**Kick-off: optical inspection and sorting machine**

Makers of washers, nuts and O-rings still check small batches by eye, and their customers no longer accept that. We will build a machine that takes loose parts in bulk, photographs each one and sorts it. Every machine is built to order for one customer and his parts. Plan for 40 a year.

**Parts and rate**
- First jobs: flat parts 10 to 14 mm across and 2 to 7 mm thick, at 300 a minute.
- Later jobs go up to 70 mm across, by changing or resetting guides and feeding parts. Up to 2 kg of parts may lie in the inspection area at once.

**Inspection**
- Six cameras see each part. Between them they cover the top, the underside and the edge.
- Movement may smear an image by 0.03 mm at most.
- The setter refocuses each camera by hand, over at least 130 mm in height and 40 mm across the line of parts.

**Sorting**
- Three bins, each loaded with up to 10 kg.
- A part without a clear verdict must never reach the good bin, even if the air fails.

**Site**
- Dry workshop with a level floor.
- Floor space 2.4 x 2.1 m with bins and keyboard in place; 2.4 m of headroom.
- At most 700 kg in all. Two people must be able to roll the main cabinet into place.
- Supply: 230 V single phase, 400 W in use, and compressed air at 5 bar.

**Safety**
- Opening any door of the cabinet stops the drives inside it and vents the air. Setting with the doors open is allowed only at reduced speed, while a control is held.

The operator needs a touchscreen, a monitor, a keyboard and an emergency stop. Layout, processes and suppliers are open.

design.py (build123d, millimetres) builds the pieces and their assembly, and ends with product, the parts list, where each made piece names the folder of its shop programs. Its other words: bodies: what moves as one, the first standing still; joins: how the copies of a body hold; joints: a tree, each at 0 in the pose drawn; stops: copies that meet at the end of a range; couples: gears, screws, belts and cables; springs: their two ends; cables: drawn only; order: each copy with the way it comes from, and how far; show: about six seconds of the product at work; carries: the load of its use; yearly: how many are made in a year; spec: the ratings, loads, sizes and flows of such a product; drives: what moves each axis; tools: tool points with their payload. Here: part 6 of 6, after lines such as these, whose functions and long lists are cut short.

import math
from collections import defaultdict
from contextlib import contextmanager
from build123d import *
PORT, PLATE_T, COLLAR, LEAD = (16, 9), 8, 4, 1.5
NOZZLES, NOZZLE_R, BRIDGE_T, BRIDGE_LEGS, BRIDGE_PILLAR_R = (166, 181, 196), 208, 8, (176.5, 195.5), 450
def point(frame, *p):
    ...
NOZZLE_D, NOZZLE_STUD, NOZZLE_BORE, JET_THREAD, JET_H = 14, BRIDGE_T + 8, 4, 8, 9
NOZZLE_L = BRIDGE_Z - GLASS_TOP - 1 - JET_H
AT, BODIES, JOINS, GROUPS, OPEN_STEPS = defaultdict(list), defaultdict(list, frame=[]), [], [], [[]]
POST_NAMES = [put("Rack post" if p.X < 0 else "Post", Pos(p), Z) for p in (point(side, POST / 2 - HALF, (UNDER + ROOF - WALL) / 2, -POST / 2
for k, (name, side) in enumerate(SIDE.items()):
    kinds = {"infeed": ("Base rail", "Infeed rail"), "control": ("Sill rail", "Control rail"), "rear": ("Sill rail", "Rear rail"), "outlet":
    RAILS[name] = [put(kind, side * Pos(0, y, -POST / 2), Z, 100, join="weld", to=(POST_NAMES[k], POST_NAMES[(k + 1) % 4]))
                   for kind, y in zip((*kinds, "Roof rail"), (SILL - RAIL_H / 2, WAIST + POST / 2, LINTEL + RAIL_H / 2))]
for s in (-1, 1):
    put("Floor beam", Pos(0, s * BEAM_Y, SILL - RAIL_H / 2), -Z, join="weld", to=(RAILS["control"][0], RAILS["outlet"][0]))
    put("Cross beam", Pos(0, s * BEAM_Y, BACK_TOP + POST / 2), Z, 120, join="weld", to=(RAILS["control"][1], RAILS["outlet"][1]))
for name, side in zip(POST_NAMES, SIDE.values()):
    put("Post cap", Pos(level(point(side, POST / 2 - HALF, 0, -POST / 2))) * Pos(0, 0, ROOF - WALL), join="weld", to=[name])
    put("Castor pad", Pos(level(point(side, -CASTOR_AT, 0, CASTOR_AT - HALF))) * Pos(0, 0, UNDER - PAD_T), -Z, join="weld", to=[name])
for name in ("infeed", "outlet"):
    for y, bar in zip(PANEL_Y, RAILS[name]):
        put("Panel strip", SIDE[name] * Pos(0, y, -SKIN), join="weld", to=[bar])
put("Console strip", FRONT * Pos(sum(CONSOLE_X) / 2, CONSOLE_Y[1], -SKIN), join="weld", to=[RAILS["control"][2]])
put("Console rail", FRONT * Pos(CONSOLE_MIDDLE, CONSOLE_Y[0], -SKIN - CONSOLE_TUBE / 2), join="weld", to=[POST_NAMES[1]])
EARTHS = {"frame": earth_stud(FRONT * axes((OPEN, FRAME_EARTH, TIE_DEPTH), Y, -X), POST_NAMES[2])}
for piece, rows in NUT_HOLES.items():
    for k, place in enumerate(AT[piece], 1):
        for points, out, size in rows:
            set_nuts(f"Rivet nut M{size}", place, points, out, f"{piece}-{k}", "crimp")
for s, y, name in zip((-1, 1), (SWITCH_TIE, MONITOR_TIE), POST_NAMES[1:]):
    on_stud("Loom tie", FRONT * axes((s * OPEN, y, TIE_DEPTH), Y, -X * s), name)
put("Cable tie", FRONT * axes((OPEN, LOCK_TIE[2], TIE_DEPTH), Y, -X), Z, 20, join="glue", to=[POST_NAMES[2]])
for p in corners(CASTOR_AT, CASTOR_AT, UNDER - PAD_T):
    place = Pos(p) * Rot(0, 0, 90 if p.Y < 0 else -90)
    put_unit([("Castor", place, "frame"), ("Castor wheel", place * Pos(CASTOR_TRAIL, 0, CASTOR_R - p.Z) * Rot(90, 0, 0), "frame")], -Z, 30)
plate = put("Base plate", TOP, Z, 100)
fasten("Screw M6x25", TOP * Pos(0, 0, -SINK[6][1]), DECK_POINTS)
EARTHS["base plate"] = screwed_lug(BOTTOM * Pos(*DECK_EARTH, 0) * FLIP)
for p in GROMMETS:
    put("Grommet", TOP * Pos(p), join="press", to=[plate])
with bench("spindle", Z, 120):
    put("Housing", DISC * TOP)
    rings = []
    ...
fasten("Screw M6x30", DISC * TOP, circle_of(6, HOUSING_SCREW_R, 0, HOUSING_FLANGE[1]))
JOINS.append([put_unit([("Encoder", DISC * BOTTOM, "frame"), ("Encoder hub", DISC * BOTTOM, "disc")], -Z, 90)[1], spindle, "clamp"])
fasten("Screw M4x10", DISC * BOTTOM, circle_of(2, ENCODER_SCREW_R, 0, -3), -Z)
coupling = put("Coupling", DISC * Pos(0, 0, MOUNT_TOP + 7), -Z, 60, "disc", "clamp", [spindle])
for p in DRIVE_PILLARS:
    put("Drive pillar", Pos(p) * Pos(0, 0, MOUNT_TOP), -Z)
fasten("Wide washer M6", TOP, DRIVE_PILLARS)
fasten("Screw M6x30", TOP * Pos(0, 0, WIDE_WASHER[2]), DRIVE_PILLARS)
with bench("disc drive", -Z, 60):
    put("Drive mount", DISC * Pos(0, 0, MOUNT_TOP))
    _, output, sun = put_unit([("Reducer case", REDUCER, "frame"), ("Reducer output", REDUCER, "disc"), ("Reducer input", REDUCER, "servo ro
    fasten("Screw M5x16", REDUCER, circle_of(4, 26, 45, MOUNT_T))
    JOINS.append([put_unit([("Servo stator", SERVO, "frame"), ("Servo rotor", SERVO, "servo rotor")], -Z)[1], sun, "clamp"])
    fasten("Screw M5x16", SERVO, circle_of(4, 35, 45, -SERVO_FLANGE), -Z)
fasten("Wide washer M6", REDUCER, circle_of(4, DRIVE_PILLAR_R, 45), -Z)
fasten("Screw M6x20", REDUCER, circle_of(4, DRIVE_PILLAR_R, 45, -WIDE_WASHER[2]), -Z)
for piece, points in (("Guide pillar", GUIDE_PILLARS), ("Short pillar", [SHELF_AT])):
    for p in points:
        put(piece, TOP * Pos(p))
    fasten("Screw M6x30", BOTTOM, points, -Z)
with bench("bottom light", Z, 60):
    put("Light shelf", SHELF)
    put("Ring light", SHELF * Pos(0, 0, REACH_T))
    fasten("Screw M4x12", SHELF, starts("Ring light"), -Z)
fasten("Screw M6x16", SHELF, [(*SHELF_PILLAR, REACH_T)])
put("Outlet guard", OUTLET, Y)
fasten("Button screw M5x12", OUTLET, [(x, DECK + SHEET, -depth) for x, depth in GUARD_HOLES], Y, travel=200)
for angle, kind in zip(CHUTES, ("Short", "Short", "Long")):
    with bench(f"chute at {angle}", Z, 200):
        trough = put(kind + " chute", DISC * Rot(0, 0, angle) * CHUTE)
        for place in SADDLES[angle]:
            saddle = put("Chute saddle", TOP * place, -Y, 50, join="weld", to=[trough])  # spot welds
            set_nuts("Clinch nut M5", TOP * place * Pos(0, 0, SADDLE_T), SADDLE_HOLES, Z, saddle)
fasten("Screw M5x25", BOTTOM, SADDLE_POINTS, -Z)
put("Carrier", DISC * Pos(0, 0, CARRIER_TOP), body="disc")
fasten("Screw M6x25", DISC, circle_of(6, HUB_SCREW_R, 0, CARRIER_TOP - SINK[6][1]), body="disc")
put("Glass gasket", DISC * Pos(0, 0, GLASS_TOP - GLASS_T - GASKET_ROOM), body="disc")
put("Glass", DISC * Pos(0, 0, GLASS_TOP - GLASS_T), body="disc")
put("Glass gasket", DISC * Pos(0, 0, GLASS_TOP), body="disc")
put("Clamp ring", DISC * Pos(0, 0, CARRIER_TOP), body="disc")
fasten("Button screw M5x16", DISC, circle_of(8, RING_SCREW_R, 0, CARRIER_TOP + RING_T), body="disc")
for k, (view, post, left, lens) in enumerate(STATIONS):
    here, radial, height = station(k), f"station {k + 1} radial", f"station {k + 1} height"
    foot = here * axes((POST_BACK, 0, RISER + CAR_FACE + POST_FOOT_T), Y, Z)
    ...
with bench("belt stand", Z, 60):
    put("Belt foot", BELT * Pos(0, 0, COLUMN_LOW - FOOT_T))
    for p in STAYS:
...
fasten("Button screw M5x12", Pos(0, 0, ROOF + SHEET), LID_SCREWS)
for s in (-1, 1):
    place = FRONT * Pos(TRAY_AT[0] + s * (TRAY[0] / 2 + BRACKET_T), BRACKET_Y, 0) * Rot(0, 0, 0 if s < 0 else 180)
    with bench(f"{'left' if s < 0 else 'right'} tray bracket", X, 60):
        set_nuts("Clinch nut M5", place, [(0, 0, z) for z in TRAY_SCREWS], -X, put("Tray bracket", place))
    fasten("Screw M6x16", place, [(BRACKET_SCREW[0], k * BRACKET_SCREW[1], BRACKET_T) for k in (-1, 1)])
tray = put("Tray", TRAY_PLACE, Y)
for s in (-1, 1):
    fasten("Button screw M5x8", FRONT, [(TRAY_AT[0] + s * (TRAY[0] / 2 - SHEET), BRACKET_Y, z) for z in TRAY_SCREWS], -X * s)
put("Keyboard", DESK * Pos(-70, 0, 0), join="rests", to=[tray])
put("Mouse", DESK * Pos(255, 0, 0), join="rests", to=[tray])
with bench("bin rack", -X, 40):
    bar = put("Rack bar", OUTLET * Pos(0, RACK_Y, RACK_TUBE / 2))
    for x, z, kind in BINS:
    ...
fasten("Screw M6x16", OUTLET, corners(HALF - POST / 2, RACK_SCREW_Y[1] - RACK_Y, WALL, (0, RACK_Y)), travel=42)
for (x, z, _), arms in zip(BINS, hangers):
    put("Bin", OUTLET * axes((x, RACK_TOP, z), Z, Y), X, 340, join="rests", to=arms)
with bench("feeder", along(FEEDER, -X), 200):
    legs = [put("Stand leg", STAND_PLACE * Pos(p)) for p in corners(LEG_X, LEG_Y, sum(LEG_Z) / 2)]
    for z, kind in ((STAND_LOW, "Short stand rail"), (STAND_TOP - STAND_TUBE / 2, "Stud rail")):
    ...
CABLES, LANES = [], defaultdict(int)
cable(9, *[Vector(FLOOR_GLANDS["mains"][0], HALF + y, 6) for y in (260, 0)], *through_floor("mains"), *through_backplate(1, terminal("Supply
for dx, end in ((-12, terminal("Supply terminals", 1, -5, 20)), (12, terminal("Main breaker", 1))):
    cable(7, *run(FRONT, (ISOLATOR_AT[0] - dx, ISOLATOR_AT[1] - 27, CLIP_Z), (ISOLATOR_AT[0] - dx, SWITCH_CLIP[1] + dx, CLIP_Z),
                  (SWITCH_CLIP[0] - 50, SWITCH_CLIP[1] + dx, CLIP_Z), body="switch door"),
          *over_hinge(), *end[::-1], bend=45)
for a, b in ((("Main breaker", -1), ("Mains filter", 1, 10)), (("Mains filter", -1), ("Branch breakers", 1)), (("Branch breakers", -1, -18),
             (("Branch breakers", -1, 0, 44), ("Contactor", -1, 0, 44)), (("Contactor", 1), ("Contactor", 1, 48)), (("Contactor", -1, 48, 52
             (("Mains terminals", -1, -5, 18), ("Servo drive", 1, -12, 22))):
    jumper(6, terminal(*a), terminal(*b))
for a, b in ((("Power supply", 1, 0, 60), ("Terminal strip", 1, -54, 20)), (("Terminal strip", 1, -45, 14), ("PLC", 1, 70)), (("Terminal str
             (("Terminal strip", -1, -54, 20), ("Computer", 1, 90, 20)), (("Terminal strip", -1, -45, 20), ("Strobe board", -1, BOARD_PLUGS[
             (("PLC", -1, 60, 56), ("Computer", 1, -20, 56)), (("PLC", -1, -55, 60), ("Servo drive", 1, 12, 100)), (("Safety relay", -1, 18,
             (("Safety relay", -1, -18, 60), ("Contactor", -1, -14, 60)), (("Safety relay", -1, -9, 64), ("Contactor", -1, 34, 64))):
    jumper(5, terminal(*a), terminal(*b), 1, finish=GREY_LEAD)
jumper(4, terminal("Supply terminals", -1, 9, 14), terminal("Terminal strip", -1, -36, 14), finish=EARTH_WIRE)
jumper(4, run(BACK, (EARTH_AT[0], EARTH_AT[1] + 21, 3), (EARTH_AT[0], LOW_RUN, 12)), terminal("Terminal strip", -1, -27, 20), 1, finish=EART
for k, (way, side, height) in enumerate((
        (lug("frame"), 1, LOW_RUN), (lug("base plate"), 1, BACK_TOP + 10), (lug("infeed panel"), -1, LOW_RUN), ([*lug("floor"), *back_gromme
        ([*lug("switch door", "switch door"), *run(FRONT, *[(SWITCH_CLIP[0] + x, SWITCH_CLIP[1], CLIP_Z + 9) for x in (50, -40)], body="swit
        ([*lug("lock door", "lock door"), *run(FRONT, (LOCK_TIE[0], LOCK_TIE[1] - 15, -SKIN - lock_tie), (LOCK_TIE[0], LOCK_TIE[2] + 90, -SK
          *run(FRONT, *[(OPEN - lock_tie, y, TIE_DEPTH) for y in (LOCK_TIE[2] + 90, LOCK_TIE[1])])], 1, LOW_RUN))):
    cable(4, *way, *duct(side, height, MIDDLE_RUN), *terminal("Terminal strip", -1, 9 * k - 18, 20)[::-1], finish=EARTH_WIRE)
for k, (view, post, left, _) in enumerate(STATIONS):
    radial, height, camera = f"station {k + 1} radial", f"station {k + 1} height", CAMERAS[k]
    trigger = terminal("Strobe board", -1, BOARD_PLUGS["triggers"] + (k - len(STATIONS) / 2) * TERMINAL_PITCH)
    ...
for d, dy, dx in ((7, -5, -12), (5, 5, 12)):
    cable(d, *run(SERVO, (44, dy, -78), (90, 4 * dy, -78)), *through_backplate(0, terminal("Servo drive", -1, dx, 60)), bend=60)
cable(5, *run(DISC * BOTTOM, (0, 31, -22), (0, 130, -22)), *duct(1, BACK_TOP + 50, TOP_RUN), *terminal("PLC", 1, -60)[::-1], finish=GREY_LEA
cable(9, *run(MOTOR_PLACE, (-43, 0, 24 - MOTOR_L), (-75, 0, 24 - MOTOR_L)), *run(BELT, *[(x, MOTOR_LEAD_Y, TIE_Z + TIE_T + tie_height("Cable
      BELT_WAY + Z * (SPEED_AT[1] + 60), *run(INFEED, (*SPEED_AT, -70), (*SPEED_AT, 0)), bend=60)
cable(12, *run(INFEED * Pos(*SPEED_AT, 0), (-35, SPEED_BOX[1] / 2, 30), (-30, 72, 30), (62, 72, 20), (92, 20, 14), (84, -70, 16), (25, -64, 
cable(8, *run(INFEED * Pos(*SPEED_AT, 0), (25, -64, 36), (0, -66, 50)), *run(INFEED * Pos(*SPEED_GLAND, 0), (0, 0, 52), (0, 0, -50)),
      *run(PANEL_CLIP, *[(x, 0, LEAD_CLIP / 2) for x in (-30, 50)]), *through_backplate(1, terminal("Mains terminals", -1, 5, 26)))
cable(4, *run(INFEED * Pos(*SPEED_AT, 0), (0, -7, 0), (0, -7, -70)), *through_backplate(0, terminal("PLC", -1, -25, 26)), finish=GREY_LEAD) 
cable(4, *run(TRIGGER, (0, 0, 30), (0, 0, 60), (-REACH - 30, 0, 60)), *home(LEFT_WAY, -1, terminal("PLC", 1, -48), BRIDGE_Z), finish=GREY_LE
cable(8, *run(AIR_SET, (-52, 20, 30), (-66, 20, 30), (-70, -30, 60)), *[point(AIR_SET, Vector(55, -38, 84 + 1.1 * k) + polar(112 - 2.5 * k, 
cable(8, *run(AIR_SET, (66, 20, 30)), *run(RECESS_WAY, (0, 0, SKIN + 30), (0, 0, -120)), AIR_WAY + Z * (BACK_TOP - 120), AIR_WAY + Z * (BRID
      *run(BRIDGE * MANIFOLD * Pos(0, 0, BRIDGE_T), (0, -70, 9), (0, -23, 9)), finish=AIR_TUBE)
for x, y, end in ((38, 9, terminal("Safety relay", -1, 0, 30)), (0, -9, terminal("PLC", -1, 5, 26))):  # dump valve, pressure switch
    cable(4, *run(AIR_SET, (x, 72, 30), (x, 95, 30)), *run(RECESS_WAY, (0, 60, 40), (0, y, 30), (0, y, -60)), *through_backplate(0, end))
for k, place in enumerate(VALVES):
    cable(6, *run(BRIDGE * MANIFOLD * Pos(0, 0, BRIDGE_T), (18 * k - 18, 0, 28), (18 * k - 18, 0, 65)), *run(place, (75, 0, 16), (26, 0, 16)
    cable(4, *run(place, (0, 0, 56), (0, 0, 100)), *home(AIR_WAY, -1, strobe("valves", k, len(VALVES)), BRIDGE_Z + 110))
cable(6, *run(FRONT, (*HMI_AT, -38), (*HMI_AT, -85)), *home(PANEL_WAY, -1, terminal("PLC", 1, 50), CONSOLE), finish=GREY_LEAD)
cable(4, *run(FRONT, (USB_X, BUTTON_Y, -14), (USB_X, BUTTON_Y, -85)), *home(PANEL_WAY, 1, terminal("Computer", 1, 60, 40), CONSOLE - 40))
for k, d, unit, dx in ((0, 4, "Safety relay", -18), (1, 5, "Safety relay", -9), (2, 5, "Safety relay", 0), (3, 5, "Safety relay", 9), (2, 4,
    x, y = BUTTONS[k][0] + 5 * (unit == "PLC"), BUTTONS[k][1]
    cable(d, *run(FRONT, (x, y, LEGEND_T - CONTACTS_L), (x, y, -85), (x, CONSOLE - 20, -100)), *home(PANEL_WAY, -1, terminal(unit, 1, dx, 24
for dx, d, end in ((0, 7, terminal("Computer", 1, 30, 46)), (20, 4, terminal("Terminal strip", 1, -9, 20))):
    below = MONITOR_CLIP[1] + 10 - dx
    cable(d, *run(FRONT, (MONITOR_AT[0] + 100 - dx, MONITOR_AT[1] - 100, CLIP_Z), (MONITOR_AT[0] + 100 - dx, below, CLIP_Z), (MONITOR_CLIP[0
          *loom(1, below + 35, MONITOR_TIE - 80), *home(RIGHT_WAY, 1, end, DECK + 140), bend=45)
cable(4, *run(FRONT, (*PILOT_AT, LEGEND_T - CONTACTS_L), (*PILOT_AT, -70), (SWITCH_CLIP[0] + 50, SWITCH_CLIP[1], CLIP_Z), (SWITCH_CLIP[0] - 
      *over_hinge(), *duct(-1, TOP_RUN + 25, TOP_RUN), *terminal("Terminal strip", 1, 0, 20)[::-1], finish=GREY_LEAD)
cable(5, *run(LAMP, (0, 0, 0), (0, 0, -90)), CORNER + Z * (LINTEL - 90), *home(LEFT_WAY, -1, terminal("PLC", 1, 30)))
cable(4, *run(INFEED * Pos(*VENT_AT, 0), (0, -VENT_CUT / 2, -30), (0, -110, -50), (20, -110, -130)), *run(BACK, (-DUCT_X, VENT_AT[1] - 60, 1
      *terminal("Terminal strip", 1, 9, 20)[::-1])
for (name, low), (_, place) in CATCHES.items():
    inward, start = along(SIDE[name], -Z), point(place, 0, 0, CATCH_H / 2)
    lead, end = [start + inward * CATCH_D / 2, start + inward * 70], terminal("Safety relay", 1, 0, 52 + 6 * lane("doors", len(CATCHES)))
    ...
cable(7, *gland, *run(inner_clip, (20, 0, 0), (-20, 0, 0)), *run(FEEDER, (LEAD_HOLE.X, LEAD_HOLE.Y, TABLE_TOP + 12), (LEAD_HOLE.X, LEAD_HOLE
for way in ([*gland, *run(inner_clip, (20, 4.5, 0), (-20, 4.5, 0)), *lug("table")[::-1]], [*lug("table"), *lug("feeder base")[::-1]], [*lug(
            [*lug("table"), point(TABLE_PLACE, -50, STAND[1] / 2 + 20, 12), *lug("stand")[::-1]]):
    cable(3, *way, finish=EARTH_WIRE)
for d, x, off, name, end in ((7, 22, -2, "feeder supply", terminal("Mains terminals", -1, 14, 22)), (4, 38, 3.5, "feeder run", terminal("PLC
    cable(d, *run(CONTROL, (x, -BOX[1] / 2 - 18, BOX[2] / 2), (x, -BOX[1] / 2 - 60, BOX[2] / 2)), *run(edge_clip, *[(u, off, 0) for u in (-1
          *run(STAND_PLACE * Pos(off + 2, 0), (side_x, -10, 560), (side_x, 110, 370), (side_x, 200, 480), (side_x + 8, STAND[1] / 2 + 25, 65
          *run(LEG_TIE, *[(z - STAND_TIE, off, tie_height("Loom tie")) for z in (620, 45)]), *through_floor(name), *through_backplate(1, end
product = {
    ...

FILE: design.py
    # Earth: backplate, frame, base plate, floor, both doors over the mains and the infeed panel each have a stud and a wire to the strip; the feeder's
    #   table, stand, base and cover have theirs to its controller, whose supply lead carries the earth.
    # Supply: 230 V 16 A to covered terminals of its own, then through the isolator, main breaker and filter to three 6 A breakers: 24 V supply, drives, and a spare.
    # 230 V, cut by two contactors in series, from the covered mains terminals: servo drive (1.6 A, limited to 3.6 A) to the disc's servo, belt controller
    #   (0.6 A) to the belt's motor, feeder controller (1.3 A) to the magnet. None of the three moves without the PLC's run signal.
    # 24 V 10 A, fused at the strip, which carries no mains: computer (3.8 A, and over Ethernet the six cameras), monitor (1 A), PLC, touchscreen, fan,
    #   lamps and the strobe board (3 A).
    # PLC inputs: spindle encoder, trigger sensor, start button, two selectors, air pressure, the three drives' alarms, the safety relay's state and mode.
    # PLC outputs: run and speed for disc, belt and bowl, which start in that order and stop together; the lamp; and nine fast ones to the strobe board.
    #   At each part's encoder count one of these fires a camera through its trigger lead and lights its lamp: 50 us of exposure, 0.02 of travel.
    #   The last three pulse the valves. The servo's own encoder goes to its drive.
    # Safety relay: the stop button, the six door switches and the key selector on two channels each, reset, and both contactors' mirror contacts, in
    #   their coils' four-core leads. It drops both contactors and dumps the air. Reset only closes the contactors; the PLC then waits for start.
    #   In the key's set-up position the doors may be open, but the contactors are in only while start's own two contacts are held, and the PLC runs at a tenth of the speed.
    "cables": CABLES,
    "order": GROUPS + OPEN_STEPS[0],
    "show": [
        {"move": {"window door": 100, "monitor door": 100, "right infeed door": 100}, "seconds": 1.2},
        {"move": {"station 1 height screw": 80 * 360 / LEAD, "station 2 height screw": 80 * 360 / LEAD, "station 2 radial screw": 20 * 360 / LEAD}, "seconds": 0.8},
        {"move": {"station 1 height screw": 0, "station 2 height screw": 0, "station 2 radial screw": 0}, "seconds": 0.8},
        {"light": True, "seconds": 0.2},
        *[{"move": {"disc": 21 * k, "belt": 240 * k, "bowl": 0.35 * (-1) ** k}, "seconds": 0.5, "steady": True} for k in range(1, 8)],
    ],
    "carries": [{"on": ["Tray-1"], "newtons": 100}, {"on": ["Glass-1"], "newtons": 20}, {"on": ["Bin-3"], "newtons": 100}],
    "spec": {"grams": 600000, "size": [2150, None, 2110], "volts": 230, "watts": 400,
             "flows": [{"of": "air", "bar": 5, "in": list(point(VALVES[0], 24, 0, 16)), "out": list(point(VALVES[0], 4, 0, 3 - BRIDGE_T - NOZZLE_L - JET_H)), "bore": 1.5}]},
}
